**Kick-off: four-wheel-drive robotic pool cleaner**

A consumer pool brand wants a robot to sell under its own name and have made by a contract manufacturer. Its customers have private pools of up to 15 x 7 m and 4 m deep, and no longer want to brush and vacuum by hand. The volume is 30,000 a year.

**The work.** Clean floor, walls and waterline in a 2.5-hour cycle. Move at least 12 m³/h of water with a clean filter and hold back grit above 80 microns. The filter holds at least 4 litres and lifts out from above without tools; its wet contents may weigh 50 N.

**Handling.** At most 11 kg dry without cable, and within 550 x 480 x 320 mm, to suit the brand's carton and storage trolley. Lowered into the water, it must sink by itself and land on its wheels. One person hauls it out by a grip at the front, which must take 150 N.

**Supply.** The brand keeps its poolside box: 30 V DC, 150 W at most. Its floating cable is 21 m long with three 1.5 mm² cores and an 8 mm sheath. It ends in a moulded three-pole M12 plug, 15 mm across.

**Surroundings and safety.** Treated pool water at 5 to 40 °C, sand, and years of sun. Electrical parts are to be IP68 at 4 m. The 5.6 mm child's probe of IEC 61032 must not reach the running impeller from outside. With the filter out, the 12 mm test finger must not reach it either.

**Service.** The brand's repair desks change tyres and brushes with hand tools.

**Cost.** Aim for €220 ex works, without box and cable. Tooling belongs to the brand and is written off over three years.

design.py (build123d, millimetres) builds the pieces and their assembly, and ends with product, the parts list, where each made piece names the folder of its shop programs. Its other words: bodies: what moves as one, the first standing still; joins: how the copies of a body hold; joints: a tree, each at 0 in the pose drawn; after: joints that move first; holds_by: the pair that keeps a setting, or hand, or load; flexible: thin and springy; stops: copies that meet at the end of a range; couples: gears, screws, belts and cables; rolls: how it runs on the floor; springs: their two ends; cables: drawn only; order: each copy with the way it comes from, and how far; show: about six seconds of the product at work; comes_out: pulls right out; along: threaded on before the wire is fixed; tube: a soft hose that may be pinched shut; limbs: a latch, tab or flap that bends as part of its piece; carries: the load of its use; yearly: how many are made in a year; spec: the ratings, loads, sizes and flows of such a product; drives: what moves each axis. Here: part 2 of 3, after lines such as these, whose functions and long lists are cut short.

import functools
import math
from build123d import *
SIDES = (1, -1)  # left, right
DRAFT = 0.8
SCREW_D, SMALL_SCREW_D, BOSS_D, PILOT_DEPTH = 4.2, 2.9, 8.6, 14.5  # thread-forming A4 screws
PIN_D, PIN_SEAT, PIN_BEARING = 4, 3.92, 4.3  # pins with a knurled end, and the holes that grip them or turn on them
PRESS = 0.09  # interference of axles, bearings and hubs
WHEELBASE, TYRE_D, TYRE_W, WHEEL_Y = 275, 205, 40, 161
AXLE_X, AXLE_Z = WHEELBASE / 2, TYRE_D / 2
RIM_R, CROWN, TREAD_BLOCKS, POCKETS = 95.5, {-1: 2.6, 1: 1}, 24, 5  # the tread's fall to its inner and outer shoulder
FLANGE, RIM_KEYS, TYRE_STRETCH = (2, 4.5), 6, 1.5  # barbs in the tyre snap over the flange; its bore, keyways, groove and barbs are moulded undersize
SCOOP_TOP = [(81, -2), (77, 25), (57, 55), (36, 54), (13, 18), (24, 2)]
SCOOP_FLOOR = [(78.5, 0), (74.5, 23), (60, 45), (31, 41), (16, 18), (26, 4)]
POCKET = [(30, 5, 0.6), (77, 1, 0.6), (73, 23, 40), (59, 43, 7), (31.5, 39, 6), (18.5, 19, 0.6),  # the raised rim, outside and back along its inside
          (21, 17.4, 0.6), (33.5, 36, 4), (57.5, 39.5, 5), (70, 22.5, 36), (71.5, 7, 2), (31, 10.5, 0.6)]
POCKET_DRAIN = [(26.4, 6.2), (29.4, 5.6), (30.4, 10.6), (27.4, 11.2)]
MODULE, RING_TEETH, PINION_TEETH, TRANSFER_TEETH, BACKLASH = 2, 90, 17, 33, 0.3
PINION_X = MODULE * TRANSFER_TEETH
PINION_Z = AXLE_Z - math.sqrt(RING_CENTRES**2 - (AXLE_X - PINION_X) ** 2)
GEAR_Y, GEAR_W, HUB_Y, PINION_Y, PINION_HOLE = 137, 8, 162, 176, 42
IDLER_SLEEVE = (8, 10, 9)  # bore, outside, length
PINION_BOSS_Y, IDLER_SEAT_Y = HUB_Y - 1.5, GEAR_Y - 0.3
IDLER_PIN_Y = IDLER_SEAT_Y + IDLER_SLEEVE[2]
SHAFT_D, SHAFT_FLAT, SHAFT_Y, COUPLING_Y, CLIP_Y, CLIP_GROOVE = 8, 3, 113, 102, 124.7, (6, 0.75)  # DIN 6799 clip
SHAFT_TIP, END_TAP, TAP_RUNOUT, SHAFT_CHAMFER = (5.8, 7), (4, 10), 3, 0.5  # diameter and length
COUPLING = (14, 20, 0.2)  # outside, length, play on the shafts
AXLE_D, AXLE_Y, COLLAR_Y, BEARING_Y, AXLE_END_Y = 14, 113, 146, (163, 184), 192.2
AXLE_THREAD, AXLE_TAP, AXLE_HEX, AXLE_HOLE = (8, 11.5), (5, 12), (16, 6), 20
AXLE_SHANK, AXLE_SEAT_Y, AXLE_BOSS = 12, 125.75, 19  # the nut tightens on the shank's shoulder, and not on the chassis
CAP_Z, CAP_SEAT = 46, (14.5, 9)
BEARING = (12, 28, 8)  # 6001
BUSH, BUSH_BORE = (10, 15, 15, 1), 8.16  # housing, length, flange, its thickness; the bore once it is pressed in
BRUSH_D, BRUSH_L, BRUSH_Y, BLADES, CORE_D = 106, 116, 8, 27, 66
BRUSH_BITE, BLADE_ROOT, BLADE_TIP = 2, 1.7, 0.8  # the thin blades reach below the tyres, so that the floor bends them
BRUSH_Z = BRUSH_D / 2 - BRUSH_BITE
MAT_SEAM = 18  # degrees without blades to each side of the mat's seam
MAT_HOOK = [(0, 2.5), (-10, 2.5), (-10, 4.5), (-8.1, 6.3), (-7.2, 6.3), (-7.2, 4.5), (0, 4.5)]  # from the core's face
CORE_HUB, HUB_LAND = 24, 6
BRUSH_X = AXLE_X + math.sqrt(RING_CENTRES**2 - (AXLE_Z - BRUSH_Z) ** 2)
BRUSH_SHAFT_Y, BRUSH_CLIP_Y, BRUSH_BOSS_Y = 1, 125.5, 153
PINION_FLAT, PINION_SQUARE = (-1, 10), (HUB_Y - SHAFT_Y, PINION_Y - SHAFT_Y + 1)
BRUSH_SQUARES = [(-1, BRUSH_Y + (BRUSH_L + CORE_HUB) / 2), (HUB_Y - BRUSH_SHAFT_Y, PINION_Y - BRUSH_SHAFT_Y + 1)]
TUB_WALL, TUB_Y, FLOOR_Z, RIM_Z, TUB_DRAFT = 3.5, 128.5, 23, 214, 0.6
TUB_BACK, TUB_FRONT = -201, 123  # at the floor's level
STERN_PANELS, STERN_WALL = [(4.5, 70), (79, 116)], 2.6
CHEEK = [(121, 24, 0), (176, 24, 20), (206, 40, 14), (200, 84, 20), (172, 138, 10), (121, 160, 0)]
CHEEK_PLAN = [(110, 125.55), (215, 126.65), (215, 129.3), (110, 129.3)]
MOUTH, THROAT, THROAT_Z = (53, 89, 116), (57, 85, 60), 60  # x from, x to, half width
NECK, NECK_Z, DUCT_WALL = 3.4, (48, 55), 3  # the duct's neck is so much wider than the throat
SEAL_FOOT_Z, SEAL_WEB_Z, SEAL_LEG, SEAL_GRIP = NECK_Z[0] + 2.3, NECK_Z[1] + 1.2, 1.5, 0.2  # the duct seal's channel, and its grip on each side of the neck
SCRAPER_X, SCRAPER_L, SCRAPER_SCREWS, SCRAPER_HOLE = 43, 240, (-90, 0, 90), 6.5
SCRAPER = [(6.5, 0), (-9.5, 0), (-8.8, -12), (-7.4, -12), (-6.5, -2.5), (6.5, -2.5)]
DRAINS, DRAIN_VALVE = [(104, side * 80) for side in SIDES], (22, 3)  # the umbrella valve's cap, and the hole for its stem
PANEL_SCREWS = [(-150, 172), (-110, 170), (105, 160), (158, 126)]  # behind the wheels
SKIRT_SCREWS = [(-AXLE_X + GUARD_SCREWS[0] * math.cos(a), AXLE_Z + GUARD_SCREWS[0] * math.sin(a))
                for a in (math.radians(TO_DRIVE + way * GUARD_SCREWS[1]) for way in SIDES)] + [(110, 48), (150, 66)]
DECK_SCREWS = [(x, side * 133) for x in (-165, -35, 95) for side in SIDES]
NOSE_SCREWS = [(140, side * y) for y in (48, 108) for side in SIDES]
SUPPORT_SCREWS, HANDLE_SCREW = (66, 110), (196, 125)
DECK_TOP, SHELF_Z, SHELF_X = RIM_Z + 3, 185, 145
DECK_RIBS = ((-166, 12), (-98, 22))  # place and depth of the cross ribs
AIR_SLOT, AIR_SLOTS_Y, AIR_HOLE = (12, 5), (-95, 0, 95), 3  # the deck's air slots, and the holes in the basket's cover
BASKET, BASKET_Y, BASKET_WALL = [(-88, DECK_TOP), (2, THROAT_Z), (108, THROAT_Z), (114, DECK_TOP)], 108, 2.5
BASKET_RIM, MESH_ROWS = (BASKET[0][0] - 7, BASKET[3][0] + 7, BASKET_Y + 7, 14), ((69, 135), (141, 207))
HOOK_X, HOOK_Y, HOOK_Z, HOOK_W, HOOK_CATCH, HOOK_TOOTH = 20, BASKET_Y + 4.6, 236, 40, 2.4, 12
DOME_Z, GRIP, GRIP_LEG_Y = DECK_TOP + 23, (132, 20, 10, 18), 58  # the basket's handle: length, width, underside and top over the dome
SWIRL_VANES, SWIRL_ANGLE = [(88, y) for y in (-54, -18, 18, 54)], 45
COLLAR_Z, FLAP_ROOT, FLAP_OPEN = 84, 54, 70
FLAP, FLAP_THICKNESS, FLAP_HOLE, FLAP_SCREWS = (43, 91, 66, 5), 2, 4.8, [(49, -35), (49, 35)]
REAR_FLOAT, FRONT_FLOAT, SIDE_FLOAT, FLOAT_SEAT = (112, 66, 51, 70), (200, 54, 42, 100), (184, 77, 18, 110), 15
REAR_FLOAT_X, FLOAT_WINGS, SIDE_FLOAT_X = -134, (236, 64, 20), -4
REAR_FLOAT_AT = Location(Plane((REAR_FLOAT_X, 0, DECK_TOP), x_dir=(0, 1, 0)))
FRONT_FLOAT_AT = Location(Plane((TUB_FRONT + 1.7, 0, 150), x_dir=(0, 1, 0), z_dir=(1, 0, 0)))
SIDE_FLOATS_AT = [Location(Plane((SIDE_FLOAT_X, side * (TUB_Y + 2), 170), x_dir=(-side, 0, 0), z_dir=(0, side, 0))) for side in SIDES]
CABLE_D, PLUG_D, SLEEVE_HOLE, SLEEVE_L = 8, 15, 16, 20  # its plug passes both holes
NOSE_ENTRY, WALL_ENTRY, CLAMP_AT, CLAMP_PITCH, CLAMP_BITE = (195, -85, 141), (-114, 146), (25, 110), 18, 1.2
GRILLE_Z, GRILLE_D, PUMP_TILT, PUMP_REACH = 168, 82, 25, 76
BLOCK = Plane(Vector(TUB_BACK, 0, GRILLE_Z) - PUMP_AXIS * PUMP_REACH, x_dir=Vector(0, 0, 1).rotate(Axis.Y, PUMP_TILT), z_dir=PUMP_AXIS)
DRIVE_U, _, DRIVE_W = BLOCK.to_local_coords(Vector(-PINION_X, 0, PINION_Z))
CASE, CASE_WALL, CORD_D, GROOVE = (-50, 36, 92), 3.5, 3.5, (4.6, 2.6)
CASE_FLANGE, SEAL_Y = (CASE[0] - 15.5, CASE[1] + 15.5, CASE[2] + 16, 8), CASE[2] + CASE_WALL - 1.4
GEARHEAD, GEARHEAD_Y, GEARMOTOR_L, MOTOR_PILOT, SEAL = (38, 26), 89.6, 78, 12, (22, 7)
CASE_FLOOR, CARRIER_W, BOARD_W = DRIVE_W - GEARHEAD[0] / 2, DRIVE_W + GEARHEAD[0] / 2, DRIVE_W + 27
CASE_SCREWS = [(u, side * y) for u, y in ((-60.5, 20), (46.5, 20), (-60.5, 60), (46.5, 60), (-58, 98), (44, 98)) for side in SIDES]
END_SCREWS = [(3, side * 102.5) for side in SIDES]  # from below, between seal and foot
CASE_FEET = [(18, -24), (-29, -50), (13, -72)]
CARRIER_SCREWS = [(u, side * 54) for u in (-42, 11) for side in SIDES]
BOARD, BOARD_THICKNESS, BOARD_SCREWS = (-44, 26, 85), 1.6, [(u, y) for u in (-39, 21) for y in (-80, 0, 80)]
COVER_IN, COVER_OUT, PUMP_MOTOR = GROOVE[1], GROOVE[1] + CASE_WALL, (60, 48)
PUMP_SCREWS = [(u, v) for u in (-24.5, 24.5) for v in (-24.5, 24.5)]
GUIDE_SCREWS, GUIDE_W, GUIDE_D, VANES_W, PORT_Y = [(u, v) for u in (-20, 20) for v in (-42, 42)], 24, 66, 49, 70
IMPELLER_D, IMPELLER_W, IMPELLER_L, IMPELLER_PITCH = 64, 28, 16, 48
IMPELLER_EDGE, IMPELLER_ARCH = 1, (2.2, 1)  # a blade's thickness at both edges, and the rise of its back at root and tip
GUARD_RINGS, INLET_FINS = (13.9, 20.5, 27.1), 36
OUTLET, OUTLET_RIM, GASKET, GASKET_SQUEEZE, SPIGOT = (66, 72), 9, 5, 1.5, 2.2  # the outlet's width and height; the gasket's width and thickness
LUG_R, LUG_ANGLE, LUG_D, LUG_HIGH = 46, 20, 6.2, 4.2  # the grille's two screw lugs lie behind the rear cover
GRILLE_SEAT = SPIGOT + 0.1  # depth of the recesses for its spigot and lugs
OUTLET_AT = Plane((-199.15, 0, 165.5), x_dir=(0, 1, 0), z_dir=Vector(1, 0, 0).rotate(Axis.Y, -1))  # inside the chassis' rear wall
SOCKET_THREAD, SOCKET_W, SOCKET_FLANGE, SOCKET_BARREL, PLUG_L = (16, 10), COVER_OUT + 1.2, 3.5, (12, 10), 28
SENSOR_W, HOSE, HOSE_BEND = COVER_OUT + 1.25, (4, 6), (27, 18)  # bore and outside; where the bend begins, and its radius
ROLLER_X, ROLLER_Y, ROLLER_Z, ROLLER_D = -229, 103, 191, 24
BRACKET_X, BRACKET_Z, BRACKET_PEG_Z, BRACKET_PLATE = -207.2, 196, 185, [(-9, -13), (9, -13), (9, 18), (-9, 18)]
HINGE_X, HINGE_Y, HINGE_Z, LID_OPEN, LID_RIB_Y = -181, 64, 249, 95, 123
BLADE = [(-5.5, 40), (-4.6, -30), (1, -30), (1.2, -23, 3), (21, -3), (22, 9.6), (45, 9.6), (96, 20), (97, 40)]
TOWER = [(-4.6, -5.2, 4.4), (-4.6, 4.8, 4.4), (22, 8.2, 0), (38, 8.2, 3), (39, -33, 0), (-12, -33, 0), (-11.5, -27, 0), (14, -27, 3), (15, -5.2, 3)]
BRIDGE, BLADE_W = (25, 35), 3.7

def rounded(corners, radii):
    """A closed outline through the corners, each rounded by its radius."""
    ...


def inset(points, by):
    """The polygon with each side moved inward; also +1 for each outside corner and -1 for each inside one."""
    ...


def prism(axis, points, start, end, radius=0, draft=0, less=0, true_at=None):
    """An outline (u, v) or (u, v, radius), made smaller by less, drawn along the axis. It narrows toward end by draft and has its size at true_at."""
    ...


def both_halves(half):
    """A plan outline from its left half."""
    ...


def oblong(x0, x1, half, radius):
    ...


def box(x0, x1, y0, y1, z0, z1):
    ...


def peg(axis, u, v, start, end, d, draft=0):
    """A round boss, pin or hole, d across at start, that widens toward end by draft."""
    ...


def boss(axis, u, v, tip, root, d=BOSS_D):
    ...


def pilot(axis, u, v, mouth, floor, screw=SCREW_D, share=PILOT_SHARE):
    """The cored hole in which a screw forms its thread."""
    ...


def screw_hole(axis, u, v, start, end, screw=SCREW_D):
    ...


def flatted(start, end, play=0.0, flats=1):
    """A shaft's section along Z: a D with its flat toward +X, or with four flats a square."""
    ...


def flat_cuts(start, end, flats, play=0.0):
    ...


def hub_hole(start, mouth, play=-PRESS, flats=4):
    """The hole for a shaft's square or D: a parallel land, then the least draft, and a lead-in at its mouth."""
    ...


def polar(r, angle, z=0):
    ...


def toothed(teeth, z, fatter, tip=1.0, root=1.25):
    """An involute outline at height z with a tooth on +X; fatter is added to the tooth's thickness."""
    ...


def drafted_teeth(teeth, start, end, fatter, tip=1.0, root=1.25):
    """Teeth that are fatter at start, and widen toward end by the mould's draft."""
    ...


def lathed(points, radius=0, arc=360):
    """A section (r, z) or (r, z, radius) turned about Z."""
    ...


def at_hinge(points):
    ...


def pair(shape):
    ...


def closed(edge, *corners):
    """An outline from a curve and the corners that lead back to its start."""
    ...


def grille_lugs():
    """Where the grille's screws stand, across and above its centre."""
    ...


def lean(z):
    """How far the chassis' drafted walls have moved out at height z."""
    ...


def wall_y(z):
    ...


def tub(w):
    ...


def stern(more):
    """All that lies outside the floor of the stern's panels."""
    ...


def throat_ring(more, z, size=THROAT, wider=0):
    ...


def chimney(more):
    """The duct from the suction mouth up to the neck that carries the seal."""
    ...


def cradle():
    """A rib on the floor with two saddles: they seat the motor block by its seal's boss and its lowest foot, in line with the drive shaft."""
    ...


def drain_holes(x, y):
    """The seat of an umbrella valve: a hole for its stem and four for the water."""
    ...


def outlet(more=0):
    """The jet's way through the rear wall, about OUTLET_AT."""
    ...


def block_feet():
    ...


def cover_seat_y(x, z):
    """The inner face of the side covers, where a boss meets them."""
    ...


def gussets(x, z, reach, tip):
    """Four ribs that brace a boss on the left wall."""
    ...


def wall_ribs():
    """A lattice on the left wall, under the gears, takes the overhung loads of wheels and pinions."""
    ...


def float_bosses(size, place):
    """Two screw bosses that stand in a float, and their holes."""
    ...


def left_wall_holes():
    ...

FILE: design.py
def end_wall_holes():
    floor = TUB_BACK - lean(GRILLE_Z + GRILLE_D / 2) + GRILLE_SEAT
    seat_for_grille = peg("x", 0, GRILLE_Z, -215, floor, GRILLE_D - 3) + box(-215, floor, -2.2, 2.2, GRILLE_Z, GRILLE_Z + GRILLE_D / 2 + 1.2)
    rear = [seat_for_grille + Pos(0, 0, OUTLET_AT.origin.Z + 0.5) * prism("x", outlet(), -215, -195), *(screw_hole("x", side * ROLLER_Y, BRACKET_Z, -215, -195) for side in SIDES)]
    rear += [peg("x", y, GRILLE_Z + up, floor, -215, LUG_D + 0.4, DRAFT) + screw_hole("x", y, GRILLE_Z + up, -215, -195, SMALL_SCREW_D) for y, up in grille_lugs()]
    return rear, [peg("x", *WALL_ENTRY, 115, 135, SLEEVE_HOLE), *(screw_hole("x", 0, z, 115, 135) for z in SUPPORT_SCREWS)]


def make_chassis():
    with BuildPart() as chassis:
        add(tub(0) & box(-250, 250, -200, 200, 0, RIM_Z))
        # Panels sunk in the stern
        for y0, y1 in STERN_PANELS:
            add(pair(stern(0) & prism("z", [(-240, y0), (-50, y0), (-50, y1), (-240, y1)], 10, 135, draft=0.8, true_at=80)), mode=Mode.SUBTRACT)
        add(tub(TUB_WALL) - stern(STERN_WALL), mode=Mode.SUBTRACT)
        add([chimney(DUCT_WALL), *pair(cradle())])
        add(chimney(0), mode=Mode.SUBTRACT)
        add([boss("z", SCRAPER_X, y, FLOOR_Z + 17, FLOOR_Z + 1) for y in SCRAPER_SCREWS])
        add([pilot("z", SCRAPER_X, y, FLOOR_Z, FLOOR_Z + PILOT_DEPTH) for y in SCRAPER_SCREWS], mode=Mode.SUBTRACT)
        # Left wall: the cheek beside the brush, and bosses for axles, shafts, idler and covers
        wall = [prism("y", CHEEK, 120, 135) & prism("z", CHEEK_PLAN, 0, 200)]
        wall += [boss("y", way * AXLE_X, AXLE_Z, COLLAR_Y, TUB_Y, AXLE_BOSS) for way in SIDES] + [rib for way in SIDES for rib in gussets(way * AXLE_X, AXLE_Z, 26, COLLAR_Y - 1)]
        wall += [boss("y", way * PINION_X, PINION_Z, PINION_BOSS_Y, TUB_Y, 15) for way in SIDES] + [boss("y", BRUSH_X, BRUSH_Z, BRUSH_BOSS_Y, TUB_Y, 15.5)]
        wall += [peg("y", 0, PINION_Z, IDLER_SEAT_Y, TUB_Y, IDLER_SLEEVE[1] + 0.4), peg("y", 0, PINION_Z, IDLER_PIN_Y - 0.2, TUB_Y, IDLER_SLEEVE[0] - 0.05), *gussets(0, PINION_Z, 12, IDLER_SEAT_Y)]
        wall += [boss("y", x, z, cover_seat_y(x, z), TUB_Y) for x, z in PANEL_SCREWS + SKIRT_SCREWS]
        wall += [prism("z", [(x - 4.5, TUB_Y), (x - 4.2, y + 4.2, 4), (x + 4.2, y + 4.2, 4), (x + 4.5, TUB_Y)], RIM_Z, RIM_Z - 16.5) for x, y in DECK_SCREWS if y > 0]
        wall += wall_ribs() + float_bosses(SIDE_FLOAT, SIDE_FLOATS_AT[0])[0]
        add([feature for one in wall for feature in pair(one)])
        add([hole for one in left_wall_holes() for hole in pair(one)], mode=Mode.SUBTRACT)
        add([pilot("z", x, y, RIM_Z, RIM_Z - 14) for x, y in DECK_SCREWS], mode=Mode.SUBTRACT)
        # Bosses for the front float, drains, and holes for the cable clamp's screws and the sensor's hose
        bosses, holes = float_bosses(FRONT_FLOAT, FRONT_FLOAT_AT)
        add(bosses)
        add([*holes, *(hole for at in DRAINS for hole in drain_holes(*at))], mode=Mode.SUBTRACT)
        add([screw_hole("y", CLAMP_AT[0], CLAMP_AT[1] + way * CLAMP_PITCH / 2, -120, -135) for way in SIDES], mode=Mode.SUBTRACT)
        port = BLOCK.from_local_coords((0, 0, sum(HOSE_BEND)))
        add(peg("y", port.X, port.Z, 120, 135, HOSE[1] - 0.3), mode=Mode.SUBTRACT)
        add([hole for holes in end_wall_holes() for hole in holes], mode=Mode.SUBTRACT)
    return chassis.part


def duct_seal_outside():
    return Solid.make_loft([throat_ring(NECK + DUCT_WALL + more, z) for more, z in ((1.7, SEAL_FOOT_Z), (1.5, SEAL_WEB_Z + 0.6), (-4.6, THROAT_Z + 0.5))], ruled=True)


def duct_seal_inside(more=0):
    rows = ((-SEAL_GRIP, NECK_Z[0]), (-SEAL_GRIP, SEAL_WEB_Z + 0.4), (-5, THROAT_Z - 0.4), (-5, THROAT_Z + 1))
    return Solid.make_loft([throat_ring(NECK + DUCT_WALL + at + more, z) for at, z in rows], ruled=True)


def throat_band(inner, outer, start, end):
    """A level ring round the throat."""
    return Solid.extrude(Face(throat_ring(outer, start), [throat_ring(inner, start)]), (0, 0, end - start))


def make_duct_seal():
    # Its channel straddles the duct's neck. Its lip leans inward, so that the filter's back pressure presses it on the basket's floor
    leg = NECK + SEAL_GRIP
    with BuildPart() as seal:
        add(duct_seal_outside())
        add(duct_seal_inside(), mode=Mode.SUBTRACT)
        # The web lies on the neck, and the inner leg keeps the long sides from bowing off it
        add([throat_band(leg - SEAL_LEG, NECK + DUCT_WALL, NECK_Z[1], SEAL_WEB_Z), throat_band(leg - SEAL_LEG, leg, SEAL_FOOT_Z, SEAL_WEB_Z)])
    return seal.part


def make_outlet_gasket():
    # Closed-cell foam between the flow guide's rim and the rear wall: it parts the jet from the suction
    with BuildPart() as gasket:
        add(prism("z", outlet(OUTLET_RIM), 0, GASKET))
        add(prism("z", outlet(), -1, GASKET + 1), mode=Mode.SUBTRACT)
    return gasket.part


def make_cable_clamp():
    # Two ribs bite the cable's sheath against the chassis' wall, until both bosses seat
    with BuildPart() as clamp:
        add([boss("z", 0, way * CLAMP_PITCH / 2, 0, PILOT_DEPTH) for way in SIDES])
        add(prism("z", oblong(-8, 8, CLAMP_PITCH / 2 + 2, 3), PILOT_DEPTH, CABLE_D + 3, draft=1))
        add([prism("z", oblong(x - 1.2, x + 1.2, CLAMP_PITCH / 2 - 1, 0), CABLE_D + 4, CABLE_D - CLAMP_BITE, draft=3) for x in (-6, 6)])
        add([pilot("z", 0, way * CLAMP_PITCH / 2, 0, PILOT_DEPTH + 1) for way in SIDES], mode=Mode.SUBTRACT)
    return clamp.part


def make_scraper():
    # A soft lip behind the mouth, which draws the suction to the floor
    with BuildPart() as scraper:
        with BuildSketch(Plane.XZ):
            Polygon(*SCRAPER, align=None)
        extrude(amount=SCRAPER_L / 2, both=True)
        with Locations(*((0, y, 0) for y in SCRAPER_SCREWS)):
            Hole(SCRAPER_HOLE / 2)
    return scraper.part


def under_bridge():
    """The room in the left hinge tower into which the lid's tail swings; its roof is the stop. It is open below, for the mould's core."""
    tip, heel = (Vector(*BLADE[k]).rotate(Axis.Z, LID_OPEN) for k in (2, 3))
    roof_at = lambda x: tip.Y + (x - tip.X) * (tip.Y - heel.Y) / (tip.X - heel.X)
    near, far = BRIDGE
    room = prism("y", at_hinge([(near - 3, -51), (far + 0.6, -51), (far, roof_at(far)), (near, roof_at(near))]), 50, 80)
    return room & prism("z", oblong(-170, -130, BLADE_W / 2 + 0.8, 0), HINGE_Z + 6, RIM_Z - 17, draft=-0.55).moved(Pos(0, HINGE_Y, 0))


def hinge_tower():
    """Two cheeks, open to the rear and bridged at the front."""
    tower = prism("y", at_hinge(TOWER), 50, 80) & prism("z", oblong(-200, -130, BLADE_W / 2 + 4.1, 0), HINGE_Z + 9, RIM_Z, draft=-0.55).moved(Pos(0, HINGE_Y, 0))
    gap = prism("z", oblong(-200, HINGE_X + BRIDGE[0], BLADE_W / 2 + 0.6, 0), DECK_TOP, HINGE_Z + 10, draft=-0.55).moved(Pos(0, HINGE_Y, 0))
    return tower - gap


def deck_step(less=0):
    """The deck's front, which steps down to the shelf that carries the nose."""
    front = TUB_FRONT + lean(RIM_Z) + 1
    return [(-215, DECK_TOP - less), (front + 3 - less, DECK_TOP - less), (front + 3.5 - less, SHELF_Z + 3 - less), (170, SHELF_Z + 3 - less), (170, 150), (-215, 150)]


def air_slots():
    """Each bridges the rear cross rib and opens behind the float: it vents one cell between the ribs, and the hull round them."""
    (x, _), (length, width) = DECK_RIBS[0], AIR_SLOT
    slot = prism("z", oblong(x - length / 2, x + length / 2, width / 2, 2), RIM_Z, DECK_TOP + 1, draft=-1)
    return [Pos(0, y, 0) * slot for y in AIR_SLOTS_Y]


def make_deck():
    # Closes the chassis, and carries basket, hinge and nose
    plan = [(-203, 0, 0), (-203, 124, 6), (-190, 131, 6), (-178, 131, 3), (-171, 137.5, 3), (101, 137.5, 3), (108, 131, 3), (118, 131, 3), (124, 120, 2), (SHELF_X, 120, 4), (SHELF_X, 0, 0)]
    with BuildPart() as deck:
        add(prism("y", deck_step(), -150, 150) & prism("z", both_halves(plan), SHELF_Z, DECK_TOP + 1))
        add(prism("y", deck_step(3), -160, 160), mode=Mode.SUBTRACT)
        add([prism("y", [(128, SHELF_Z + 1), (SHELF_X - 2, SHELF_Z + 1), (130.5, 208), (128, 208)], y - 3, y + 3) & prism("z", oblong(120, 150, 1.1, 0), SHELF_Z, 209, draft=0.6).moved(Pos(0, y, 0))
             for y in (-98, -60, -36, 36, 60, 98)])
        # A coaming round the basket's rim stiffens it against the handle's pull
        rim = oblong(*BASKET_RIM)
        add(prism("z", rim, DECK_TOP - 1, DECK_TOP + 9, draft=1, less=-5.4) - prism("z", rim, DECK_TOP - 2, DECK_TOP + 10, draft=-1, less=-1))
        add(prism("z", oblong(BASKET[0][0] - 0.6, BASKET[3][0] + 0.6, BASKET_Y + 0.6, 8), RIM_Z - 1, DECK_TOP + 1), mode=Mode.SUBTRACT)
        # Towers for the lid's hinge; ribs lead the stop's load to the chassis' rear wall and to the coaming
        add(pair(hinge_tower()))
        add([prism("z", oblong(x - 1.3, x + 1.3, 124, 0), RIM_Z + 1, RIM_Z - deep, draft=0.8) for x, deep in DECK_RIBS])
        for y in (HINGE_Y - 4.8, HINGE_Y + 4.8):
            add(pair(prism("z", oblong(-196, -98, 1.4, 0), RIM_Z + 1, RIM_Z - 16, draft=0.8).moved(Pos(0, y, 0))))
        # A rib down each side carries the full basket to the screws
        add(pair(prism("z", oblong(-170, 98, 1.3, 0), RIM_Z + 1, RIM_Z - 18, draft=0.8).moved(Pos(0, 121, 0))))
        add([*pair(under_bridge()), *air_slots(), peg("y", HINGE_X, HINGE_Z, -85, 85, PIN_SEAT)], mode=Mode.SUBTRACT)
        bosses, holes = float_bosses(REAR_FLOAT, REAR_FLOAT_AT)
        add(bosses)
        add(holes, mode=Mode.SUBTRACT)
        add([screw_hole("z", x, y, 180, 220) for x, y in DECK_SCREWS + NOSE_SCREWS], mode=Mode.SUBTRACT)
    return deck.part


def make_bleed_plug():
    # Shuts the room under a hinge tower; its small hole vents the channel between the tower's ribs
    long, wide = (BRIDGE[1] - BRIDGE[0]) / 2 + 1.4, BLADE_W / 2 + 1.35
    with BuildPart() as plug:
        add(prism("z", oblong(-long - 2, long + 2, wide + 0.1, 0.5), 0, -1.5))
        add(prism("z", oblong(-long, long, wide, 0.5), 0, 4.5, draft=2))
        add(peg("z", 0, 0, 5, -2, 2, 1), mode=Mode.SUBTRACT)
    return plug.part


def foam_block(length, width, height, pitch, wings=None, notches=()):
    """Closed-cell foam on two bosses; the washers press 0.3 into it."""
    with BuildPart() as foam:
        add(prism("z", oblong(-length / 2, length / 2, width / 2, 8), 0, height, draft=2))
        fillet(foam.faces().sort_by(Axis.Z)[-1].edges(), 3)
        if wings:
            add(prism("z", oblong(-wings[0] / 2, wings[0] / 2, wings[1] / 2, 8), 0, wings[2], draft=2))
        for notch in notches:
            add(prism("z", notch, -1, height + 1, radius=2, draft=-2), mode=Mode.SUBTRACT)
        with GridLocations(pitch, 0, 2, 1):
            add([peg("z", 0, 0, FLOAT_SEAT + 1, -1, BOSS_D, 1.5), peg("z", 0, 0, FLOAT_SEAT + 0.3, height + 1, 13, 1.5)], mode=Mode.SUBTRACT)
    return foam.part


def make_rear_float():
    # Its low wings reach round both hinge towers
    ahead = REAR_FLOAT_X - (HINGE_X + TOWER[4][0] + 1)
    return foam_block(*REAR_FLOAT, FLOAT_WINGS, [[(y - 7, ahead), (y + 7, ahead), (y + 7, 40), (y - 7, 40)] for y in (-HINGE_Y, HINGE_Y)])


def make_front_float():
    # Behind the nose
    return foam_block(*FRONT_FLOAT)


def make_side_float():
    # Behind each side panel, notched for a boss of the deck's screws
    at = SIDE_FLOAT_X - DECK_SCREWS[2][0]
    return foam_block(*SIDE_FLOAT, notches=[[(x - 5.5, 26.5), (x + 5.5, 26.5), (x + 5.5, 45), (x - 5.5, 45)] for x in (-at, at)])


def basket_body(w, top):
    """The hopper, w under its outer face, up to top."""
    def ring(z):
        share = (z - THROAT_Z) / (DECK_TOP - THROAT_Z)
        x0, x1 = (low[0] + (high[0] - low[0]) * share for low, high in ((BASKET[1], BASKET[0]), (BASKET[2], BASKET[3])))
        return rounded([Vector(x, y, z) for x, y, _ in oblong(x0 + 1.15 * w, x1 - w, BASKET_Y - 7 * (1 - share) - w, 0)], [8 - w] * 4)
    return Solid.make_loft([ring(THROAT_Z + w), ring(top)], ruled=True)


def basket_windows():
    """Openings for the mesh: those of the left side, the front and the back."""
    rows = MESH_ROWS
    back = lambda z: BASKET[1][0] + (BASKET[0][0] - BASKET[1][0]) * (z - THROAT_Z) / (DECK_TOP - THROAT_Z) + 12
    side = [prism("y", [(a or back(z0), z0), (b, z0), (b, z1), (a or back(z1), z1)], 90, 140, radius=3) for z0, z1 in rows for a, b in ((None, 40), (45, 99))]
    cells = [[(y + 2.5, z0), (y + 59.5, z0), (y + 59.5, z1), (y + 2.5, z1)] for z0, z1 in rows for y in (-93, -31, 31)]
    return side, [prism("x", cell, 100, 150, radius=3) for cell in cells], [prism("x", cell, -125, 10, radius=3) for cell in cells]


def collar(more):
    x0, x1, half = THROAT
    return prism("z", oblong(x0, x1, half, 6), THROAT_Z, COLLAR_Z, draft=1.5, less=-more)

def under_teeth():
    """The room under both teeth of the left hook, down through the rim."""
    spans = [(HOOK_X + way * (HOOK_W / 2 + 0.5), HOOK_X + way * (HOOK_W / 2 - HOOK_TOOTH - 0.5)) for way in SIDES]
    return [prism("x", [(HOOK_Y - HOOK_CATCH - 1.4, DECK_TOP - 2), (HOOK_Y + 0.35, DECK_TOP - 2), (HOOK_Y + 0.12, HOOK_Z + 0.3), (HOOK_Y - HOOK_CATCH - 0.2, HOOK_Z + 0.3)], *span) for span in spans]


def make_basket():
    # A frame for the mesh; it hangs by its rim, with its inlet on the duct's seal
    with BuildPart() as basket:
        add(basket_body(0, DECK_TOP + 1))
        add(prism("z", oblong(*BASKET_RIM), DECK_TOP, DECK_TOP + 3))
        add(basket_body(BASKET_WALL, DECK_TOP + 4), mode=Mode.SUBTRACT)
        side, front, back = basket_windows()
        floor = [prism("z", [(10, 5), (40, 5), (40, 92), (10, 92)], THROAT_Z - 1, THROAT_Z + 4, radius=3), prism("z", [(46, 71), (99, 71), (99, 92), (46, 92)], THROAT_Z - 1, THROAT_Z + 4, radius=3)]
        add([w for one in side + floor for w in pair(one)] + front + back, mode=Mode.SUBTRACT)
        # Two hooks, each with two teeth, hold the cover; thumbs spread them
        y, z = HOOK_Y, HOOK_Z + 0.3
        tooth = prism("x", [(y + 1, z), (y - HOOK_CATCH, z), (y - HOOK_CATCH + 0.1, z + 0.8), (y + 1, z + 4)], HOOK_X + HOOK_W / 2 - 0.3, HOOK_X + HOOK_W / 2 - HOOK_TOOTH)
        blade = prism("z", oblong(HOOK_X - HOOK_W / 2, HOOK_X + HOOK_W / 2, 1.1, 0), DECK_TOP + 1, z + 4.5, draft=0.55).moved(Pos(0, y + 1, 0))
        add([piece for one in (blade, tooth, tooth.mirror(Plane.YZ.offset(HOOK_X))) for piece in pair(one)])
        add([room for one in under_teeth() for room in pair(one)], mode=Mode.SUBTRACT)
        # Inlet collar, on which the flap shuts
        add([collar(BASKET_WALL), *(boss("z", x, y, COLLAR_Z, THROAT_Z + 1, 6.4) for x, y in FLAP_SCREWS)])
        add([collar(0), *(pilot("z", x, y, COLLAR_Z, THROAT_Z + 4, SMALL_SCREW_D) for x, y in FLAP_SCREWS)], mode=Mode.SUBTRACT)
    return basket.part


def make_mesh():
    # A bag of 1,200 cm2, welded into the basket
    top = MESH_ROWS[1][1] + 5
    with BuildPart() as mesh:
        add(basket_body(BASKET_WALL, top) - basket_body(BASKET_WALL + 0.4, top + 1))
        add(prism("z", oblong(FLAP[0], FLAP[1], FLAP[2] + 1, 3), THROAT_Z, THROAT_Z + 5), mode=Mode.SUBTRACT)
    return mesh.part


def make_flap():
    # The flow lifts it; it falls shut on the debris when the pump stops
    x0, x1, half, radius = FLAP
    with BuildPart() as flap:
        with BuildSketch():
            with Locations(((x0 + x1) / 2, 0)):
                RectangleRounded(x1 - x0, 2 * half, radius)
            with Locations(*FLAP_SCREWS):
                Circle(FLAP_HOLE / 2, mode=Mode.SUBTRACT)
        extrude(amount=FLAP_THICKNESS)
    return flap.part


def basket_dome(w):
    """The cover's raised middle, with a well for the fingers under the handle."""
    top = DECK_TOP + 3
    dome = prism("z", oblong(-72, 70, 78, 18), top - 3 * bool(w), DOME_Z - w, draft=20, less=w, true_at=top)
    return dome - prism("z", oblong(HOOK_X - 38, HOOK_X + 34, 46, 8), DOME_Z + 5, top + 4 - w, draft=4, less=-w, true_at=DOME_Z)


def make_basket_cover():
    top = DECK_TOP + 3
    with BuildPart() as cover:
        add(prism("z", oblong(*BASKET_RIM), top, top + 2.5))
        add(basket_dome(0))
        add(basket_dome(2.5), mode=Mode.SUBTRACT)
        # A lip finds the basket's mouth, and the basket's hooks catch over two upstands
        lip = oblong(BASKET[0][0] + 4.5, BASKET[3][0] - 3, BASKET_Y - BASKET_WALL - 0.4, 6)
        add(prism("z", lip, top + 1, top - 3) - prism("z", lip, top + 2, top - 4, less=2))
        add(pair(box(HOOK_X - HOOK_W / 2 - 1, HOOK_X + HOOK_W / 2 + 1, HOOK_Y - 0.4, 130, top - 1, top + 3)), mode=Mode.SUBTRACT)
        add(pair(prism("z", oblong(HOOK_X - HOOK_W / 2, HOOK_X + HOOK_W / 2, 1.25, 0), top + 2, HOOK_Z, draft=0.55).moved(Pos(0, HOOK_Y - 1.7, 0))))
        # The flap sends the water up the front wall; slanted vanes turn it sideways, so that it circles along the mesh
        with Locations(*(Pos(x, y) * Rot(0, 0, SWIRL_ANGLE) for x, y in SWIRL_VANES)):
            add(prism("z", oblong(-22, 22, 1, 0), top + 1, top - 30, draft=0.7))
        # Four holes let out the air when it sinks
        add([peg("z", x, side * 60, DOME_Z - 5, DOME_Z + 1, AIR_HOLE) for x in (-54, 52) for side in SIDES], mode=Mode.SUBTRACT)
        add([screw_hole("z", HOOK_X, side * GRIP_LEG_Y, DOME_Z - 5, DOME_Z + 1) for side in SIDES], mode=Mode.SUBTRACT)
    return cover.part


def grip_bar(w):
    """The handle's bar, w under its faces; round below, where the fingers lie."""
    length, width, under, top = GRIP
    bar = prism("z", oblong(-width / 2, width / 2, length / 2, 8), top + w, under + w, draft=3, less=w, true_at=top)
    return bar.fillet(5 - w, bar.faces().sort_by(Axis.Z)[0].edges())


def make_basket_handle():
    # Bridges the cover's well, in line with the basket's hooks; z = 0 on the dome
    with BuildPart() as handle:
        add(grip_bar(0))
        add(grip_bar(2.6), mode=Mode.SUBTRACT)
        add([peg("z", 0, side * GRIP_LEG_Y, GRIP[2] + 1.5, end, BOSS_D + 0.6, -DRAFT) for side in SIDES for end in (0, GRIP[3] - 1)])
        add([pilot("z", 0, side * GRIP_LEG_Y, 0, PILOT_DEPTH) for side in SIDES], mode=Mode.SUBTRACT)
    return handle.part


# ---------------------------------------------------------------- wheels and gears: each about Z, which points out of the robot

def wheel_dish(w):
    """The wheel's domed face, w under its outside."""
    crown = Edge.make_three_point_arc((0, 0, 47.6 - w), (45, 0, 45.9 - w), (RIM_R + 4, 0, 39.4 - w))
    return Solid.revolve(Face(closed(crown, (RIM_R + 4, 0, -5), (0, 0, -5))), 360, Axis.Z)


def wheel_scoop(w):
    """One of the five swept hollows; its floor is flat."""
    rings = [rounded([Vector(*p, z) for p in inset(outline, -w)[0]], [r + w for r in (1, 30, 12, 9, 2, 2)]) for outline, z in ((SCOOP_FLOOR, 39.5), (SCOOP_TOP, 47.5))]
    return Solid.make_loft([rings[0].moved(Pos(0, 0, -w)), rings[1]], ruled=True)


def rim_key(play):
    # One of the ribs on the rim that drive the tyre
    return prism("z", oblong(RIM_R - 2, RIM_R + 1.2, 1.6, 0), FLANGE[1] - 1, 30 + 10 * play, draft=0.6, less=-play)


def make_wheel():
    (_, outside, width), (bore, long) = BEARING, CAP_SEAT
    r, (first, second) = (outside - PRESS) / 2, (y - WHEEL_Y for y in BEARING_Y)
    with BuildPart() as wheel:
        add(lathed([(0, 0), (RIM_R, 0), (RIM_R, FLANGE[0]), (RIM_R + 2, FLANGE[0]), (RIM_R + 2, FLANGE[1]), (RIM_R, FLANGE[1]), (RIM_R - 0.4, 37), (92.4, 37), (92, 50), (0, 50)]) & wheel_dish(0))
        with PolarLocations(0, RIM_KEYS):
            add(rim_key(0))
        with PolarLocations(0, POCKETS):
            add(wheel_scoop(0), mode=Mode.SUBTRACT)
        # The ring gear is the inside of the rim
        with BuildPart(mode=Mode.PRIVATE) as room:
            add(drafted_teeth(RING_TEETH, 34, -1, BACKLASH - 0.35, tip=1.2, root=0.95))
            add(peg("z", 0, 0, 33, 48, 175.4, -0.8) & wheel_dish(2.8))
            with PolarLocations(0, POCKETS):
                add(wheel_scoop(2.6), mode=Mode.SUBTRACT)
        add(room.part, mode=Mode.SUBTRACT)
        with PolarLocations(0, POCKETS):
            add(prism("z", POCKET, 39, 42.2, draft=10))
            add(prism("z", POCKET_DRAIN, 35, 48, draft=-1, true_at=39), mode=Mode.SUBTRACT)
        # Hub with two bearing seats, and its ribs
        add(peg("z", 0, 0, first, 45.5, outside + 5.6, DRAFT))
        with PolarLocations(0, POCKETS, start_angle=-8):
            add(prism("y", [(15, 48), (15, first + 4), (55, 28), (87, 29), (87, 48)], -3, 3) & prism("z", oblong(10, 90, 0.85, 0), first, 48, draft=-0.55) & wheel_dish(2))
        inner_seat = [(r + 0.6, 0), (r + 0.6, first), (r + 0.05, first + 0.6), (r, first + width - 3), (r, first + width), (r - 1.2, first + width)]
        outer_seat = [(r - 1.28, (first + width + second) / 2), (r - 1.2, second), (r, second), (r, second + 3), (r + 0.06, second + width), (bore + 0.3, second + width + 1), (bore + 0.3, CAP_Z - long - 0.3),
                      (bore, CAP_Z - long), (bore + 0.1, CAP_Z), (17, CAP_Z), (17.1, 50)]
        add(lathed([(0, 0), *inner_seat, *outer_seat, (0, 50)]), mode=Mode.SUBTRACT)
        # Two grooves run round the face
        add([lathed([(at - 1.6, 44), (at - 0.8, z), (at + 0.8, z), (at + 1.6, 44)]) for at, z in ((85, 40.4), (89.3, 39.4))], mode=Mode.SUBTRACT)
    return wheel.part


def make_tyre():
    r, half, bore = TYRE_D / 2, TYRE_W / 2, RIM_R - TYRE_STRETCH
    rib = [(r - 0.1, 3.2), (r - 1, 2.4), (r - 1, 1.4), (r, 0.6)]
    tread = [(r - CROWN[-1], 0, 1.5), *((x, half - z) for x, z in rib), *((x, half + z) for x, z in reversed(rib)), (r - CROWN[1], TYRE_W, 2.5)]
    inside = [(92.6, TYRE_W, 0.8), (92.6, 37), (bore - 0.4, 37), (bore, FLANGE[1]), (bore + 2.1, FLANGE[1]), (bore + 2.1, 0)]

    def notch(z0, w0, z1, w1):
        """A groove in the tread, w0 wide at z0 from its middle and w1 at z1."""
        floor = lambda z: r - 1.6 - CROWN[math.copysign(1, z)] * (abs(z) - 3.2) / (half - 3.2)
        section = lambda z, w: [Vector(floor(z) + up, y, half + z) for up, y in ((0, -w / 2), (0, w / 2), (3, w / 2 + 2), (3, -w / 2 - 2))]
        return Solid.make_loft([rounded(section(z0, w0), [0] * 4), rounded(section(z1, w1), [0] * 4)], ruled=True)
    with BuildPart() as tyre:
        add(lathed(tread + inside))
        with PolarLocations(0, 12, start_angle=9):
            add(lathed([(bore + 0.2, FLANGE[0]), (bore + 2.6, FLANGE[0]), (bore + 2.6, 0), (bore + 1.5, 0), (bore + 0.2, FLANGE[0] - 0.6)], arc=12))
        with PolarLocations(0, RIM_KEYS):
            add(Pos(-TYRE_STRETCH, 0, 0) * rim_key(0.1), mode=Mode.SUBTRACT)
        for way in SIDES:
            stagger = 90 / TREAD_BLOCKS * way
            with PolarLocations(0, TREAD_BLOCKS, start_angle=stagger):
                add(notch(way * 2, 4.5, way * 15.5, 1.6), mode=Mode.SUBTRACT)
            with PolarLocations(0, TREAD_BLOCKS, start_angle=stagger + 180 / TREAD_BLOCKS):
                add(notch(way * 9, 2.4, 17.5 if way > 0 else -15, 5), mode=Mode.SUBTRACT)
    return tyre.part


def make_hub_cap():
    """Four fingers snap into a groove of the hub."""
    r, long = CAP_SEAT
    with BuildPart() as cap:
        add(lathed([(0, 2.2), (9, 1.7), (11.5, 1.2), (12.5, 3, 0.6), (16.2, 3, 1.2), (16.5, 0), (r - 0.05, 0), (r - 0.05, -long), (r + 0.3, -long - 0.3), (r + 0.3, -long - 0.8),
                    (r - 0.3, -long - 2.6), (r - 1.1, -long - 2.6), (r - 1.4, -0.8), (0, 0)]))
        with PolarLocations(0, 4):
            add(prism("z", [(3.6, 3.6), (20, 3.6), (20, 20), (3.6, 20)], -0.8, -long - 3, draft=-1), mode=Mode.SUBTRACT)
    return cap.part


def pinion_body(start):
    """A hollow pinion from start out to the wheel's ring, with a hub for the shaft's square; z = 0 at the hub's inner end."""
    end = PINION_Y - HUB_Y
    teeth = drafted_teeth(PINION_TEETH, end, start, -BACKLASH - 0.1)
    return teeth - peg("z", 0, 0, end - 3, start - 10, 24.4, 0.6) + peg("z", 0, 0, 0, end - 1, 13, 0.8) - hub_hole(end, -0.5)


def make_cluster_gear():
    # Its pinion drives a wheel's ring, and its large gear meshes with the idler
    start = GEAR_Y - HUB_Y
    with BuildPart() as gear:
        extrude(Face(toothed(TRANSFER_TEETH, start, -BACKLASH)), GEAR_W, dir=(0, 0, 1))
        add([peg("z", 0, 0, start + GEAR_W - 3, start - 1, 56, 1), peg("z", 0, 0, start - 1, start + GEAR_W + 1, 26)], mode=Mode.SUBTRACT)
        add(pinion_body(start + GEAR_W - 3))
    return gear.part


def make_brush_gear():
    # Takes the brush's drive from the front wheel's ring
    with BuildPart() as gear:
        add(pinion_body(0))
    return gear.part


def make_idler():
    # Passes the drive from the rear cluster gear to the front one
    with BuildPart() as gear:
        extrude(Face(toothed(TRANSFER_TEETH, 0, -BACKLASH)), GEAR_W, dir=(0, 0, 1))
        add([lathed([(7.6, z), (28, z), (27.8, w), (7.8, w)]) for z, w in ((-0.5, 2.6), (GEAR_W + 0.5, GEAR_W - 2.6))], mode=Mode.SUBTRACT)
        add(peg("z", 0, 0, -1, GEAR_W + 1, IDLER_SLEEVE[1] + 0.25), mode=Mode.SUBTRACT)
    return gear.part


def make_coupling():
    """Sintered steel, since the motor's shaft has only one flat. It floats between the shoulders of both shafts' flats."""
    outside, length, play = COUPLING
    end = [(0, 0.4), (4.4, 0.4), (4.9, 0), (outside / 2 - 0.7, 0), (outside / 2 - 0.2, 0.4), (outside / 2, 0.4)]
    with BuildPart() as coupling:
        add(lathed(end + [(r, length - z) for r, z in reversed(end)]))
        add(flatted(-1, length + 1, play), mode=Mode.SUBTRACT)
    return coupling.part


def tapped_hole(length, tap, deep):
    """The section of a blind thread in a shaft's end, from its mouth to the drill's point."""
    drill = {4: 3.3, 5: 4.2}[tap] / 2
    return [(tap / 2, length), (tap / 2, length - deep), (drill, length - deep), (drill, length - deep - TAP_RUNOUT), (0, length - deep - TAP_RUNOUT - 0.6 * drill)]


def shaft_blank(length):
    """Bright bar, chamfered, tapped at its outer end; z = 0 at the inner end."""
    r, c = SHAFT_D / 2, SHAFT_CHAMFER
    return lathed([(0, 0), (r - c, 0), (r, c), (r, length - c), (r - c, length), *tapped_hole(length, *END_TAP)])


def clip_groove(z):
    d, width = CLIP_GROOVE
    return lathed([(d / 2, z), (SHAFT_D, z), (SHAFT_D, z + width), (d / 2, z + width)])


def make_pinion_shaft():
    length = PINION_Y - SHAFT_Y
    with BuildPart() as shaft:
        add(shaft_blank(length))
        add(clip_groove(CLIP_Y - SHAFT_Y), mode=Mode.SUBTRACT)
        add(flat_cuts(*PINION_FLAT, 1) + flat_cuts(*PINION_SQUARE, 4), mode=Mode.SUBTRACT)
    return shaft.part


def make_brush_shaft():
    length, (tip, tip_length) = PINION_Y - BRUSH_SHAFT_Y, SHAFT_TIP
    with BuildPart() as shaft:
        add(shaft_blank(length))
        add(lathed([(tip / 2 - SHAFT_CHAMFER, 0), (SHAFT_D, 0), (SHAFT_D, tip_length), (tip / 2, tip_length), (tip / 2, SHAFT_CHAMFER)]), mode=Mode.SUBTRACT)
        add(clip_groove(BRUSH_CLIP_Y - BRUSH_SHAFT_Y), mode=Mode.SUBTRACT)
        add([cut for span in BRUSH_SQUARES for cut in flat_cuts(*span, 4)], mode=Mode.SUBTRACT)
    return shaft.part


def make_stub_axle():
    """z = 0 at the threaded inner end."""
    stud, journal, r, c = AXLE_THREAD[0] / 2, BEARING[0] / 2, AXLE_D / 2, SHAFT_CHAMFER
    seat, collar, shoulder, end = (y - AXLE_Y for y in (AXLE_SEAT_Y, COLLAR_Y, BEARING_Y[0], AXLE_END_Y))
    with BuildPart() as axle:
        add(lathed([(0, 0), (stud, 0), (stud, seat), (AXLE_SHANK / 2, seat), (AXLE_SHANK / 2, collar), (r, collar), (r, shoulder),
                    (journal, shoulder), (journal, end - c), (journal - c, end), *tapped_hole(end, *AXLE_TAP)]))
        with BuildSketch(Plane.XY.offset(collar)):
            RegularPolygon(AXLE_HEX[0] / 2, 6, major_radius=False)
        extrude(amount=AXLE_HEX[1])
    return axle.part


# ---------------------------------------------------------------- brushes

def make_brush_core():
    """A drum on a middle web; z = 0 at the web."""
    r, half = CORE_D / 2, BRUSH_L / 2
    with BuildPart() as core:
        drum = lathed([(0, 0), (r + 0.3, 0), (r - 0.3, half), (r - 2.3, half), (r - 3, 1.5), (7, 1.5), (6.4, half), (4.8, half), (4.3, CORE_HUB / 2), (0, CORE_HUB / 2)])
        ribs = [prism("z", oblong(6, r - 1.5, 1.1, 0), 0, 40, draft=0.6).rotate(Axis.Z, angle) for angle in (32, 125, -125, -32)]
        # A slot takes the ribs on both edges of the mat; they hook under its two lips
        (deep, _), (catch, neck) = MAT_HOOK[2], MAT_HOOK[-2]
        lips = pair(prism("z", [(r + catch + 0.2, neck - 1), (r - 1.6, neck - 1), (r - 1.6, neck + 2.6), (r + catch + 0.2, neck + 2.6)], 0, half - 1, draft=0.55))
        end = drum + ribs + lips - [hub_hole(0, CORE_HUB / 2 + 0.3), prism("z", oblong(r + deep, r + 2, neck, 0), 0, half + 1, draft=-0.55)]
        add([end, end.mirror(Plane.XY)])
    return core.part


def make_brush_mat():
    # An open profile, sprung apart and slid over the core with its ribs in the slot. Extruded round, and not moulded flat
    r, tip = CORE_D / 2, BRUSH_D / 2
    with BuildPart() as mat:
        with BuildSketch():
            Circle(r + 3)
            with PolarLocations(0, BLADES, start_angle=MAT_SEAM, angular_range=360 - 2 * MAT_SEAM, endpoint=True):
                Polygon((r + 2, -BLADE_ROOT / 2), (tip, -BLADE_TIP / 2), (tip, BLADE_TIP / 2), (r + 2, BLADE_ROOT / 2), align=None)
            Circle(r - 1, mode=Mode.SUBTRACT)  # stretched on to the core
            with Locations((r, 0)):
                Rectangle(12, 2 * MAT_HOOK[0][1], mode=Mode.SUBTRACT)
            for way in SIDES:
                Polygon(*[(r + x, way * y) for x, y in MAT_HOOK][::-way], align=None)
        extrude(amount=BRUSH_L / 2, both=True)
    return mat.part


def make_brush_support():
    wall = lambda z: TUB_FRONT + lean(z)
    outline = [(wall(29), 29, 0), (155, 29, 10), (BRUSH_X - 16, 13, 25), (BRUSH_X + 38, 13, 37), (BRUSH_X + 38, 72, 37), (207, 94, 12), (207, 121, 3), (wall(121), 121, 0)]
    with BuildPart() as support:
        half = prism("y", outline, 0, 3.6, draft=2) - prism("y", outline, 1.5, 4, less=3, draft=-2) + peg("y", BRUSH_X, BRUSH_Z, 0, BRUSH_Y - 0.5, 12.5, -1)
        add(pair(half))
        add([peg("x", 0, z, wall(z) + 0.05, wall(z) + 17, BOSS_D) for z in SUPPORT_SCREWS])
        add([pilot("x", 0, z, wall(z) - 1, wall(z) + PILOT_DEPTH) for z in SUPPORT_SCREWS], mode=Mode.SUBTRACT)
        # The handle's load comes down through this boss
        x, top = HANDLE_SCREW
        add(peg("z", x, 0, top, top - 17, BOSS_D))
        add([pilot("z", x, 0, top, top - PILOT_DEPTH), peg("y", BRUSH_X, BRUSH_Z, -10, 10, SHAFT_TIP[0] + 0.25)], mode=Mode.SUBTRACT)
    return support.part


# ---------------------------------------------------------------- sealed motor block and pump, in the block's frame

def case_outline(more):
    return oblong(CASE[0] - more, CASE[1] + more, CASE[2] + more, 5 + more)


def case_body(more, top):
    """The housing's room, grown by more; its upper front is bevelled to clear the basket."""
    side = [(-70, top + 1), (-70, CASE_FLOOR), (8, CASE_FLOOR), (60, CASE_FLOOR + 62), (60, top + 1)]
    return prism("z", case_outline(more), top, CASE_FLOOR - 10, draft=1, true_at=0) & prism("y", side, -120, 120, less=-more)


def seal_pocket(bead, seals=1):
    """Along Z from its floor, 0.2 tight on the seal's rubber. A bead keeps the pump's seals in; the couplings shut in the other two."""
    width = seals * SEAL[1]
    floor, r = (SEAL[0] / 2 - 0.11 + way * width / 2 * math.tan(math.radians(0.55)) for way in (-1, 1))
    mouth = [(r - bead, width + 0.4), (r - bead, width + 0.6)] if bead else []
    return lathed([(0, 0), (floor, 0), (r, width + 0.1), *mouth, (r + 0.4, width + 1.1), (r + 0.4, width + 5), (0, width + 5)])


def case_side_holes():
    holes = [peg("y", DRIVE_U, DRIVE_W, 85, SEAL_Y + 1, MOTOR_PILOT + 0.1), Plane((DRIVE_U, SEAL_Y, DRIVE_W), z_dir=(0, 1, 0)) * seal_pocket(0)]
    return holes + [pilot("y", u, w, wall_y(z) - TUB_WALL, SEAL_Y + 3) for (u, w), (_, z) in zip(CASE_FEET, block_feet())]


def make_motor_housing():
    # The only dry room: three motors and the board
    with BuildPart() as housing:
        add(case_body(CASE_WALL, 0))
        add(prism("z", oblong(*CASE_FLANGE), -CASE_WALL, 0, draft=-1))
        add([boss("z", u, y, -14.5, -1) for u, y in CASE_SCREWS])
        # Each side: the seal's pocket, and three feet that reach the chassis' wall
        add(pair(boss("y", DRIVE_U, DRIVE_W, SEAL_Y + SEAL[1] + 1, CASE[2], SEAL[0] + 6)))
        add([foot for (u, w), (_, z) in zip(CASE_FEET, block_feet()) for foot in pair(boss("y", u, w, wall_y(z) - TUB_WALL - 0.06, CASE[2], BOSS_D + 0.4))])
        add(case_body(0, 1), mode=Mode.SUBTRACT)
        # Posts for the carrier, and ribs that key the square gearheads
        add([boss("z", u, y, CARRIER_W, CASE_FLOOR - 4, BOSS_D - 0.6) & case_body(1.5, 0) for u, y in CARRIER_SCREWS])
        for way in SIDES:
            rib = prism("z", oblong(-1.3, 1.3, 13, 0), CASE_FLOOR - 1, DRIVE_W + 4, draft=0.6)
            add(pair(rib.moved(Pos(DRIVE_U + way * (GEARHEAD[0] / 2 + 1.35), CASE[2] - 13.5, 0))))
        add([pilot("z", u, y, CARRIER_W, CARRIER_W - PILOT_DEPTH) for u, y in CARRIER_SCREWS] + [pilot("z", u, y, 0, -12) for u, y in CASE_SCREWS], mode=Mode.SUBTRACT)
        add([peg("z", u, y, CARRIER_W - 17.5, CASE_FLOOR - 5, 4.2, DRAFT) for u, y in CARRIER_SCREWS], mode=Mode.SUBTRACT)
        add([screw_hole("z", u, y, -CASE_WALL - 1, 1) for u, y in END_SCREWS], mode=Mode.SUBTRACT)
        add([hole for one in case_side_holes() for hole in pair(one)], mode=Mode.SUBTRACT)
    return housing.part


def inlet_fin(play=0.0):
    """One of the fins round the pump's inlet; its tip stands in a notch in the flow guide's rim, so that it can't be bent aside."""
    return prism("z", oblong(GUIDE_D / 2 + 3.5, GUIDE_D / 2 + 8, 1, 0), COVER_IN + 1, GUIDE_W - 0.4 + play, draft=1, less=-play)


def make_motor_cover():
    with BuildPart() as cover:
        add(prism("z", oblong(*CASE_FLANGE), COVER_IN, COVER_OUT, draft=1))
        # Two ribs make the groove for the sealing cord; pads take the screws' load
        add([prism("z", case_outline(at + 1.8), 0, COVER_IN + 1) - prism("z", case_outline(at), -1, COVER_OUT) for at in (-0.6, 1.2 + GROOVE[0])])
        add([peg("z", u, y, 0, COVER_IN + 1, 8) for u, y in CASE_SCREWS + END_SCREWS])
        add([boss("z", u, y, 17, COVER_IN + 1) for u, y in PUMP_SCREWS + END_SCREWS] + [boss("z", u, y, GUIDE_W, COVER_IN + 1) for u, y in GUIDE_SCREWS])
        # The pump's shaft passes two seals with grease between them
        add(boss("z", 0, 0, COVER_OUT + 2 * SEAL[1] + 1, COVER_IN + 1, SEAL[0] + 6))
        # Ribs; the deep ones keep the cord squeezed along the short sides
        for y, high, over in ((53, 6, 7), (CASE[2], 16, 11)):
            add(pair(prism("z", oblong(CASE[0] - over, CASE[1] + over, 1.5, 0), COVER_IN + 1, COVER_OUT + high, draft=0.8).moved(Pos(0, y, 0))))
        with PolarLocations(0, INLET_FINS, start_angle=180 / INLET_FINS):
            add(inlet_fin())
        add([Pos(0, 0, COVER_OUT) * seal_pocket(0.2, 2), peg("z", 0, 0, 0, 10, MOTOR_PILOT + 0.1), peg("z", 0, -PORT_Y, 0, 10, SOCKET_THREAD[0] + 0.2), peg("z", 0, PORT_Y, 0, 10, 10.2)], mode=Mode.SUBTRACT)
        add([pilot("z", u, y, COVER_IN, 14.5) for u, y in PUMP_SCREWS] + [pilot("z", u, y, GUIDE_W, COVER_OUT + 1) for u, y in GUIDE_SCREWS], mode=Mode.SUBTRACT)
        add([screw_hole("z", u, y, -1, 10) for u, y in CASE_SCREWS] + [pilot("z", u, y, 0, PILOT_DEPTH) for u, y in END_SCREWS], mode=Mode.SUBTRACT)
    return cover.part


def make_motor_carrier():
    """Holds both gearmotors down and carries the board; z = 0 on the gearheads."""
    with BuildPart() as carrier:
        add(prism("z", oblong(-47, 27, 88, 4), 0, 3))
        add([boss("z", u, y, BOARD_W - CARRIER_W, 1, 6.4) for u, y in BOARD_SCREWS])
        # A tab behind each motor keeps its pilot in the wall
        add(pair(prism("z", oblong(DRIVE_U - 8, DRIVE_U + 8, 1.2, 0), 1, -9, draft=0.8).moved(Pos(0, GEARHEAD_Y - GEARMOTOR_L - 1.25, 0))))
        add([prism("z", oblong(-32, 2, 15, 4), -1, 4).moved(Pos(0, side * 38, 0)) for side in SIDES], mode=Mode.SUBTRACT)
        add([pilot("z", u, y, BOARD_W - CARRIER_W, -1, SMALL_SCREW_D) for u, y in BOARD_SCREWS] + [screw_hole("z", u, y, -1, 4) for u, y in CARRIER_SCREWS], mode=Mode.SUBTRACT)
    return carrier.part


def make_board():
    with BuildPart() as board:
        with BuildSketch():
            with Locations(((BOARD[0] + BOARD[1]) / 2, 0)):
                Rectangle(BOARD[1] - BOARD[0], 2 * BOARD[2])
            with Locations(*BOARD_SCREWS):
                Circle(1.6, mode=Mode.SUBTRACT)
        extrude(amount=BOARD_THICKNESS)
    return board.part


def blade_height(angle):
    return 2 + IMPELLER_PITCH * angle / 360


def helical(r0, r1, low, high, first, last, arch=(0, 0)):
    """A strip of the blade's helix between two angles, from low to high about its middle; its underside bellies out by arch at r0 and r1."""
    def section(share):
        angle = first + (last - first) * share
        root, tip = (low - 4 * share * (1 - share) * rise for rise in arch)
        return rounded([polar(r, angle, blade_height(angle) + h) for r, h in ((r0, root), (r1, tip), (r1, high), (r0, high))], [0] * 4)
    return Solid.make_loft([section(k / 8) for k in range(9)])


def make_impeller():
    # Three helical blades, with thin edges and an arched back toward the inlet, on the pump motor's flat
    with BuildPart() as impeller:
        add(peg("z", 0, 0, 0, IMPELLER_L, 15, -DRAFT))
        with PolarLocations(0, 3):
            add(helical(6.5, IMPELLER_D / 2, -IMPELLER_EDGE / 2, IMPELLER_EDGE / 2, 0, 100, IMPELLER_ARCH))
            # Under each blade the hub's draft runs the other way
            add(helical(6.5, 9, -20, 0, 0.5, 99.5) & peg("z", 0, 0, 0, IMPELLER_L, 15.1, DRAFT))
        add(hub_hole(IMPELLER_L, -0.5, 0.1, 1), mode=Mode.SUBTRACT)
    return impeller.part


def make_flow_guide():
    """Bell mouth, shroud and four stator vanes with guard rings; its rim presses into the gasket on the chassis' rear wall."""
    r, vanes = GUIDE_D / 2, VANES_W
    with BuildPart() as guide:
        add(lathed([(r + 5, GUIDE_W - 1.2), (r + 7.5, GUIDE_W - 1.2), (r + 7.5, GUIDE_W + 1.7), (r + 3.8, GUIDE_W + 6, 4), (r + 2.9, 100), (r + 0.9, 100), (r, vanes),
                    (r + 0.4, GUIDE_W + 4, 6)]))
        add([prism("z", [(u + a, math.copysign(b, v), k) for a, b, k in ((-6, 29, 0), (6, 29, 0), (6, 47, 5), (-6, 47, 5))], GUIDE_W, GUIDE_W + 3) - peg("z", 0, 0, 0, 40, 2 * r + 9) for u, v in GUIDE_SCREWS])
        add(lathed([(5.5, vanes), (8, vanes), (7, vanes + 12, 3), (0, vanes + 16), (0, vanes + 13), (4.6, vanes + 10.4)]))
        with PolarLocations(0, 4, start_angle=45):
            add(prism("z", oblong(6.5, r + 1.5, 1.1, 0), vanes, vanes + 10, draft=1.5))
        add([lathed([(at - 0.65, vanes), (at + 0.65, vanes), (at + 0.55, vanes + 5), (at - 0.55, vanes + 5)]) for at in GUARD_RINGS])
        # Two ribs between each pair of vanes keep a probe from spreading the rings; every third one lies inside a vane
        with PolarLocations(0, 12, start_angle=15):
            add(prism("z", oblong(6.5, r + 1.5, 0.6, 0), vanes, vanes + 4, draft=1))
        # Notches for the tips of the inlet fins
        with PolarLocations(0, INLET_FINS, start_angle=180 / INLET_FINS):
            add(inlet_fin(0.2), mode=Mode.SUBTRACT)
        add([screw_hole("z", u, v, GUIDE_W - 4, GUIDE_W + 4) for u, v in GUIDE_SCREWS], mode=Mode.SUBTRACT)
        rim = Plane(Location(BLOCK).inverse() * Location(OUTLET_AT.offset(GASKET - GASKET_SQUEEZE)))
        split(bisect_by=rim, keep=Keep.TOP)
    return guide.part


# ---------------------------------------------------------------- bought parts

def pan_screw(d, length, head, height, point):
    tip = [(0, -length), (0.1 * d, -length), (d / 2, 0.8 * d - length)] if point else [(0, -length), (0.38 * d, -length), (d / 2, 0.12 * d - length)]
    with BuildPart() as screw:
        add(lathed([*tip, (d / 2, 0), (head / 2, 0), (head / 2, 0.55 * height), (0.32 * head, height), (0, height)]))
        with Locations((0, 0, height)):
            Box(0.5 * head, 0.12 * head, height, mode=Mode.SUBTRACT)
            Box(0.12 * head, 0.5 * head, height, mode=Mode.SUBTRACT)
    return screw.part


def ring(bore, outside, height):
    with BuildPart() as part:
        with BuildSketch():
            Circle(outside / 2)
            Circle(bore / 2, mode=Mode.SUBTRACT)
        extrude(amount=height)
    return part.part


def nut(d, across, height, collar=0):
    with BuildPart() as part:
        with BuildSketch():
            RegularPolygon(across / 2, 6, major_radius=False)
        extrude(amount=height)
        if collar:
            add(peg("z", 0, 0, height, height + collar, 0.93 * across))
        add(peg("z", 0, 0, -1, height + collar + 1, d), mode=Mode.SUBTRACT)
    return part.part


def shoulder_washer(bore, shank, length, flange, thickness):
    """z = 0 where its shank seats; it lets a screw tighten without crushing the rubber."""
    with BuildPart() as washer:
        add(lathed([(bore / 2, 0), (shank / 2, 0), (shank / 2, length), (flange / 2, length), (flange / 2, length + thickness), (bore / 2, length + thickness)]))
    return washer.part


def make_pin(length):
    # The knurl, 4.2 across on the last 3 mm, is drawn plain
    r = PIN_D / 2
    with BuildPart() as pin:
        add(lathed([(0, 0), (r - 0.4, 0), (r, 0.4), (r, length - 0.4), (r - 0.4, length), (0, length)]))
    return pin.part


def make_clip():
    with BuildPart() as clip:
        with BuildSketch():
            Circle(6)
            Circle(CLIP_GROOVE[0] / 2, mode=Mode.SUBTRACT)
            with Locations((4, 0)):
                Rectangle(8, 5.3, mode=Mode.SUBTRACT)
        extrude(amount=0.7)
    return clip.part

def make_bush():
    outside, length, flange, lip = BUSH
    r, outside = BUSH_BORE / 2, outside + 0.08  # oversize for its H7 housing
    with BuildPart() as bush:
        add(lathed([(r, lip), (r, lip - length), (outside / 2 - 0.3, lip - length), (outside / 2, lip - length + 0.6), (outside / 2, 0), (flange / 2, 0), (flange / 2, lip)]))
    return bush.part


def make_lip_seal():
    r, (outside, width) = SHAFT_D / 2, SEAL
    with BuildPart() as seal:
        add(lathed([(r - 0.1, 0), (outside / 2, 0), (outside / 2, width), (outside / 2 - 2, width), (outside / 2 - 2, 2), (r + 2, 2), (r + 2, width - 1), (r - 0.1, width - 1)]))
    return seal.part


def make_sealing_cord():
    """An O-ring as it lies, squeezed in the cover's groove."""
    at = 1.2 + GROOVE[0] / 2
    with BuildPart() as cord:
        path = rounded([Vector(u, y, GROOVE[1] / 2) for u, y, _ in case_outline(at)], [5 + at] * 4)
        with BuildSketch(Plane(path @ 0, z_dir=path % 0)):
            Circle(CORD_D / 2)
        sweep(path=path)
    return cord.part
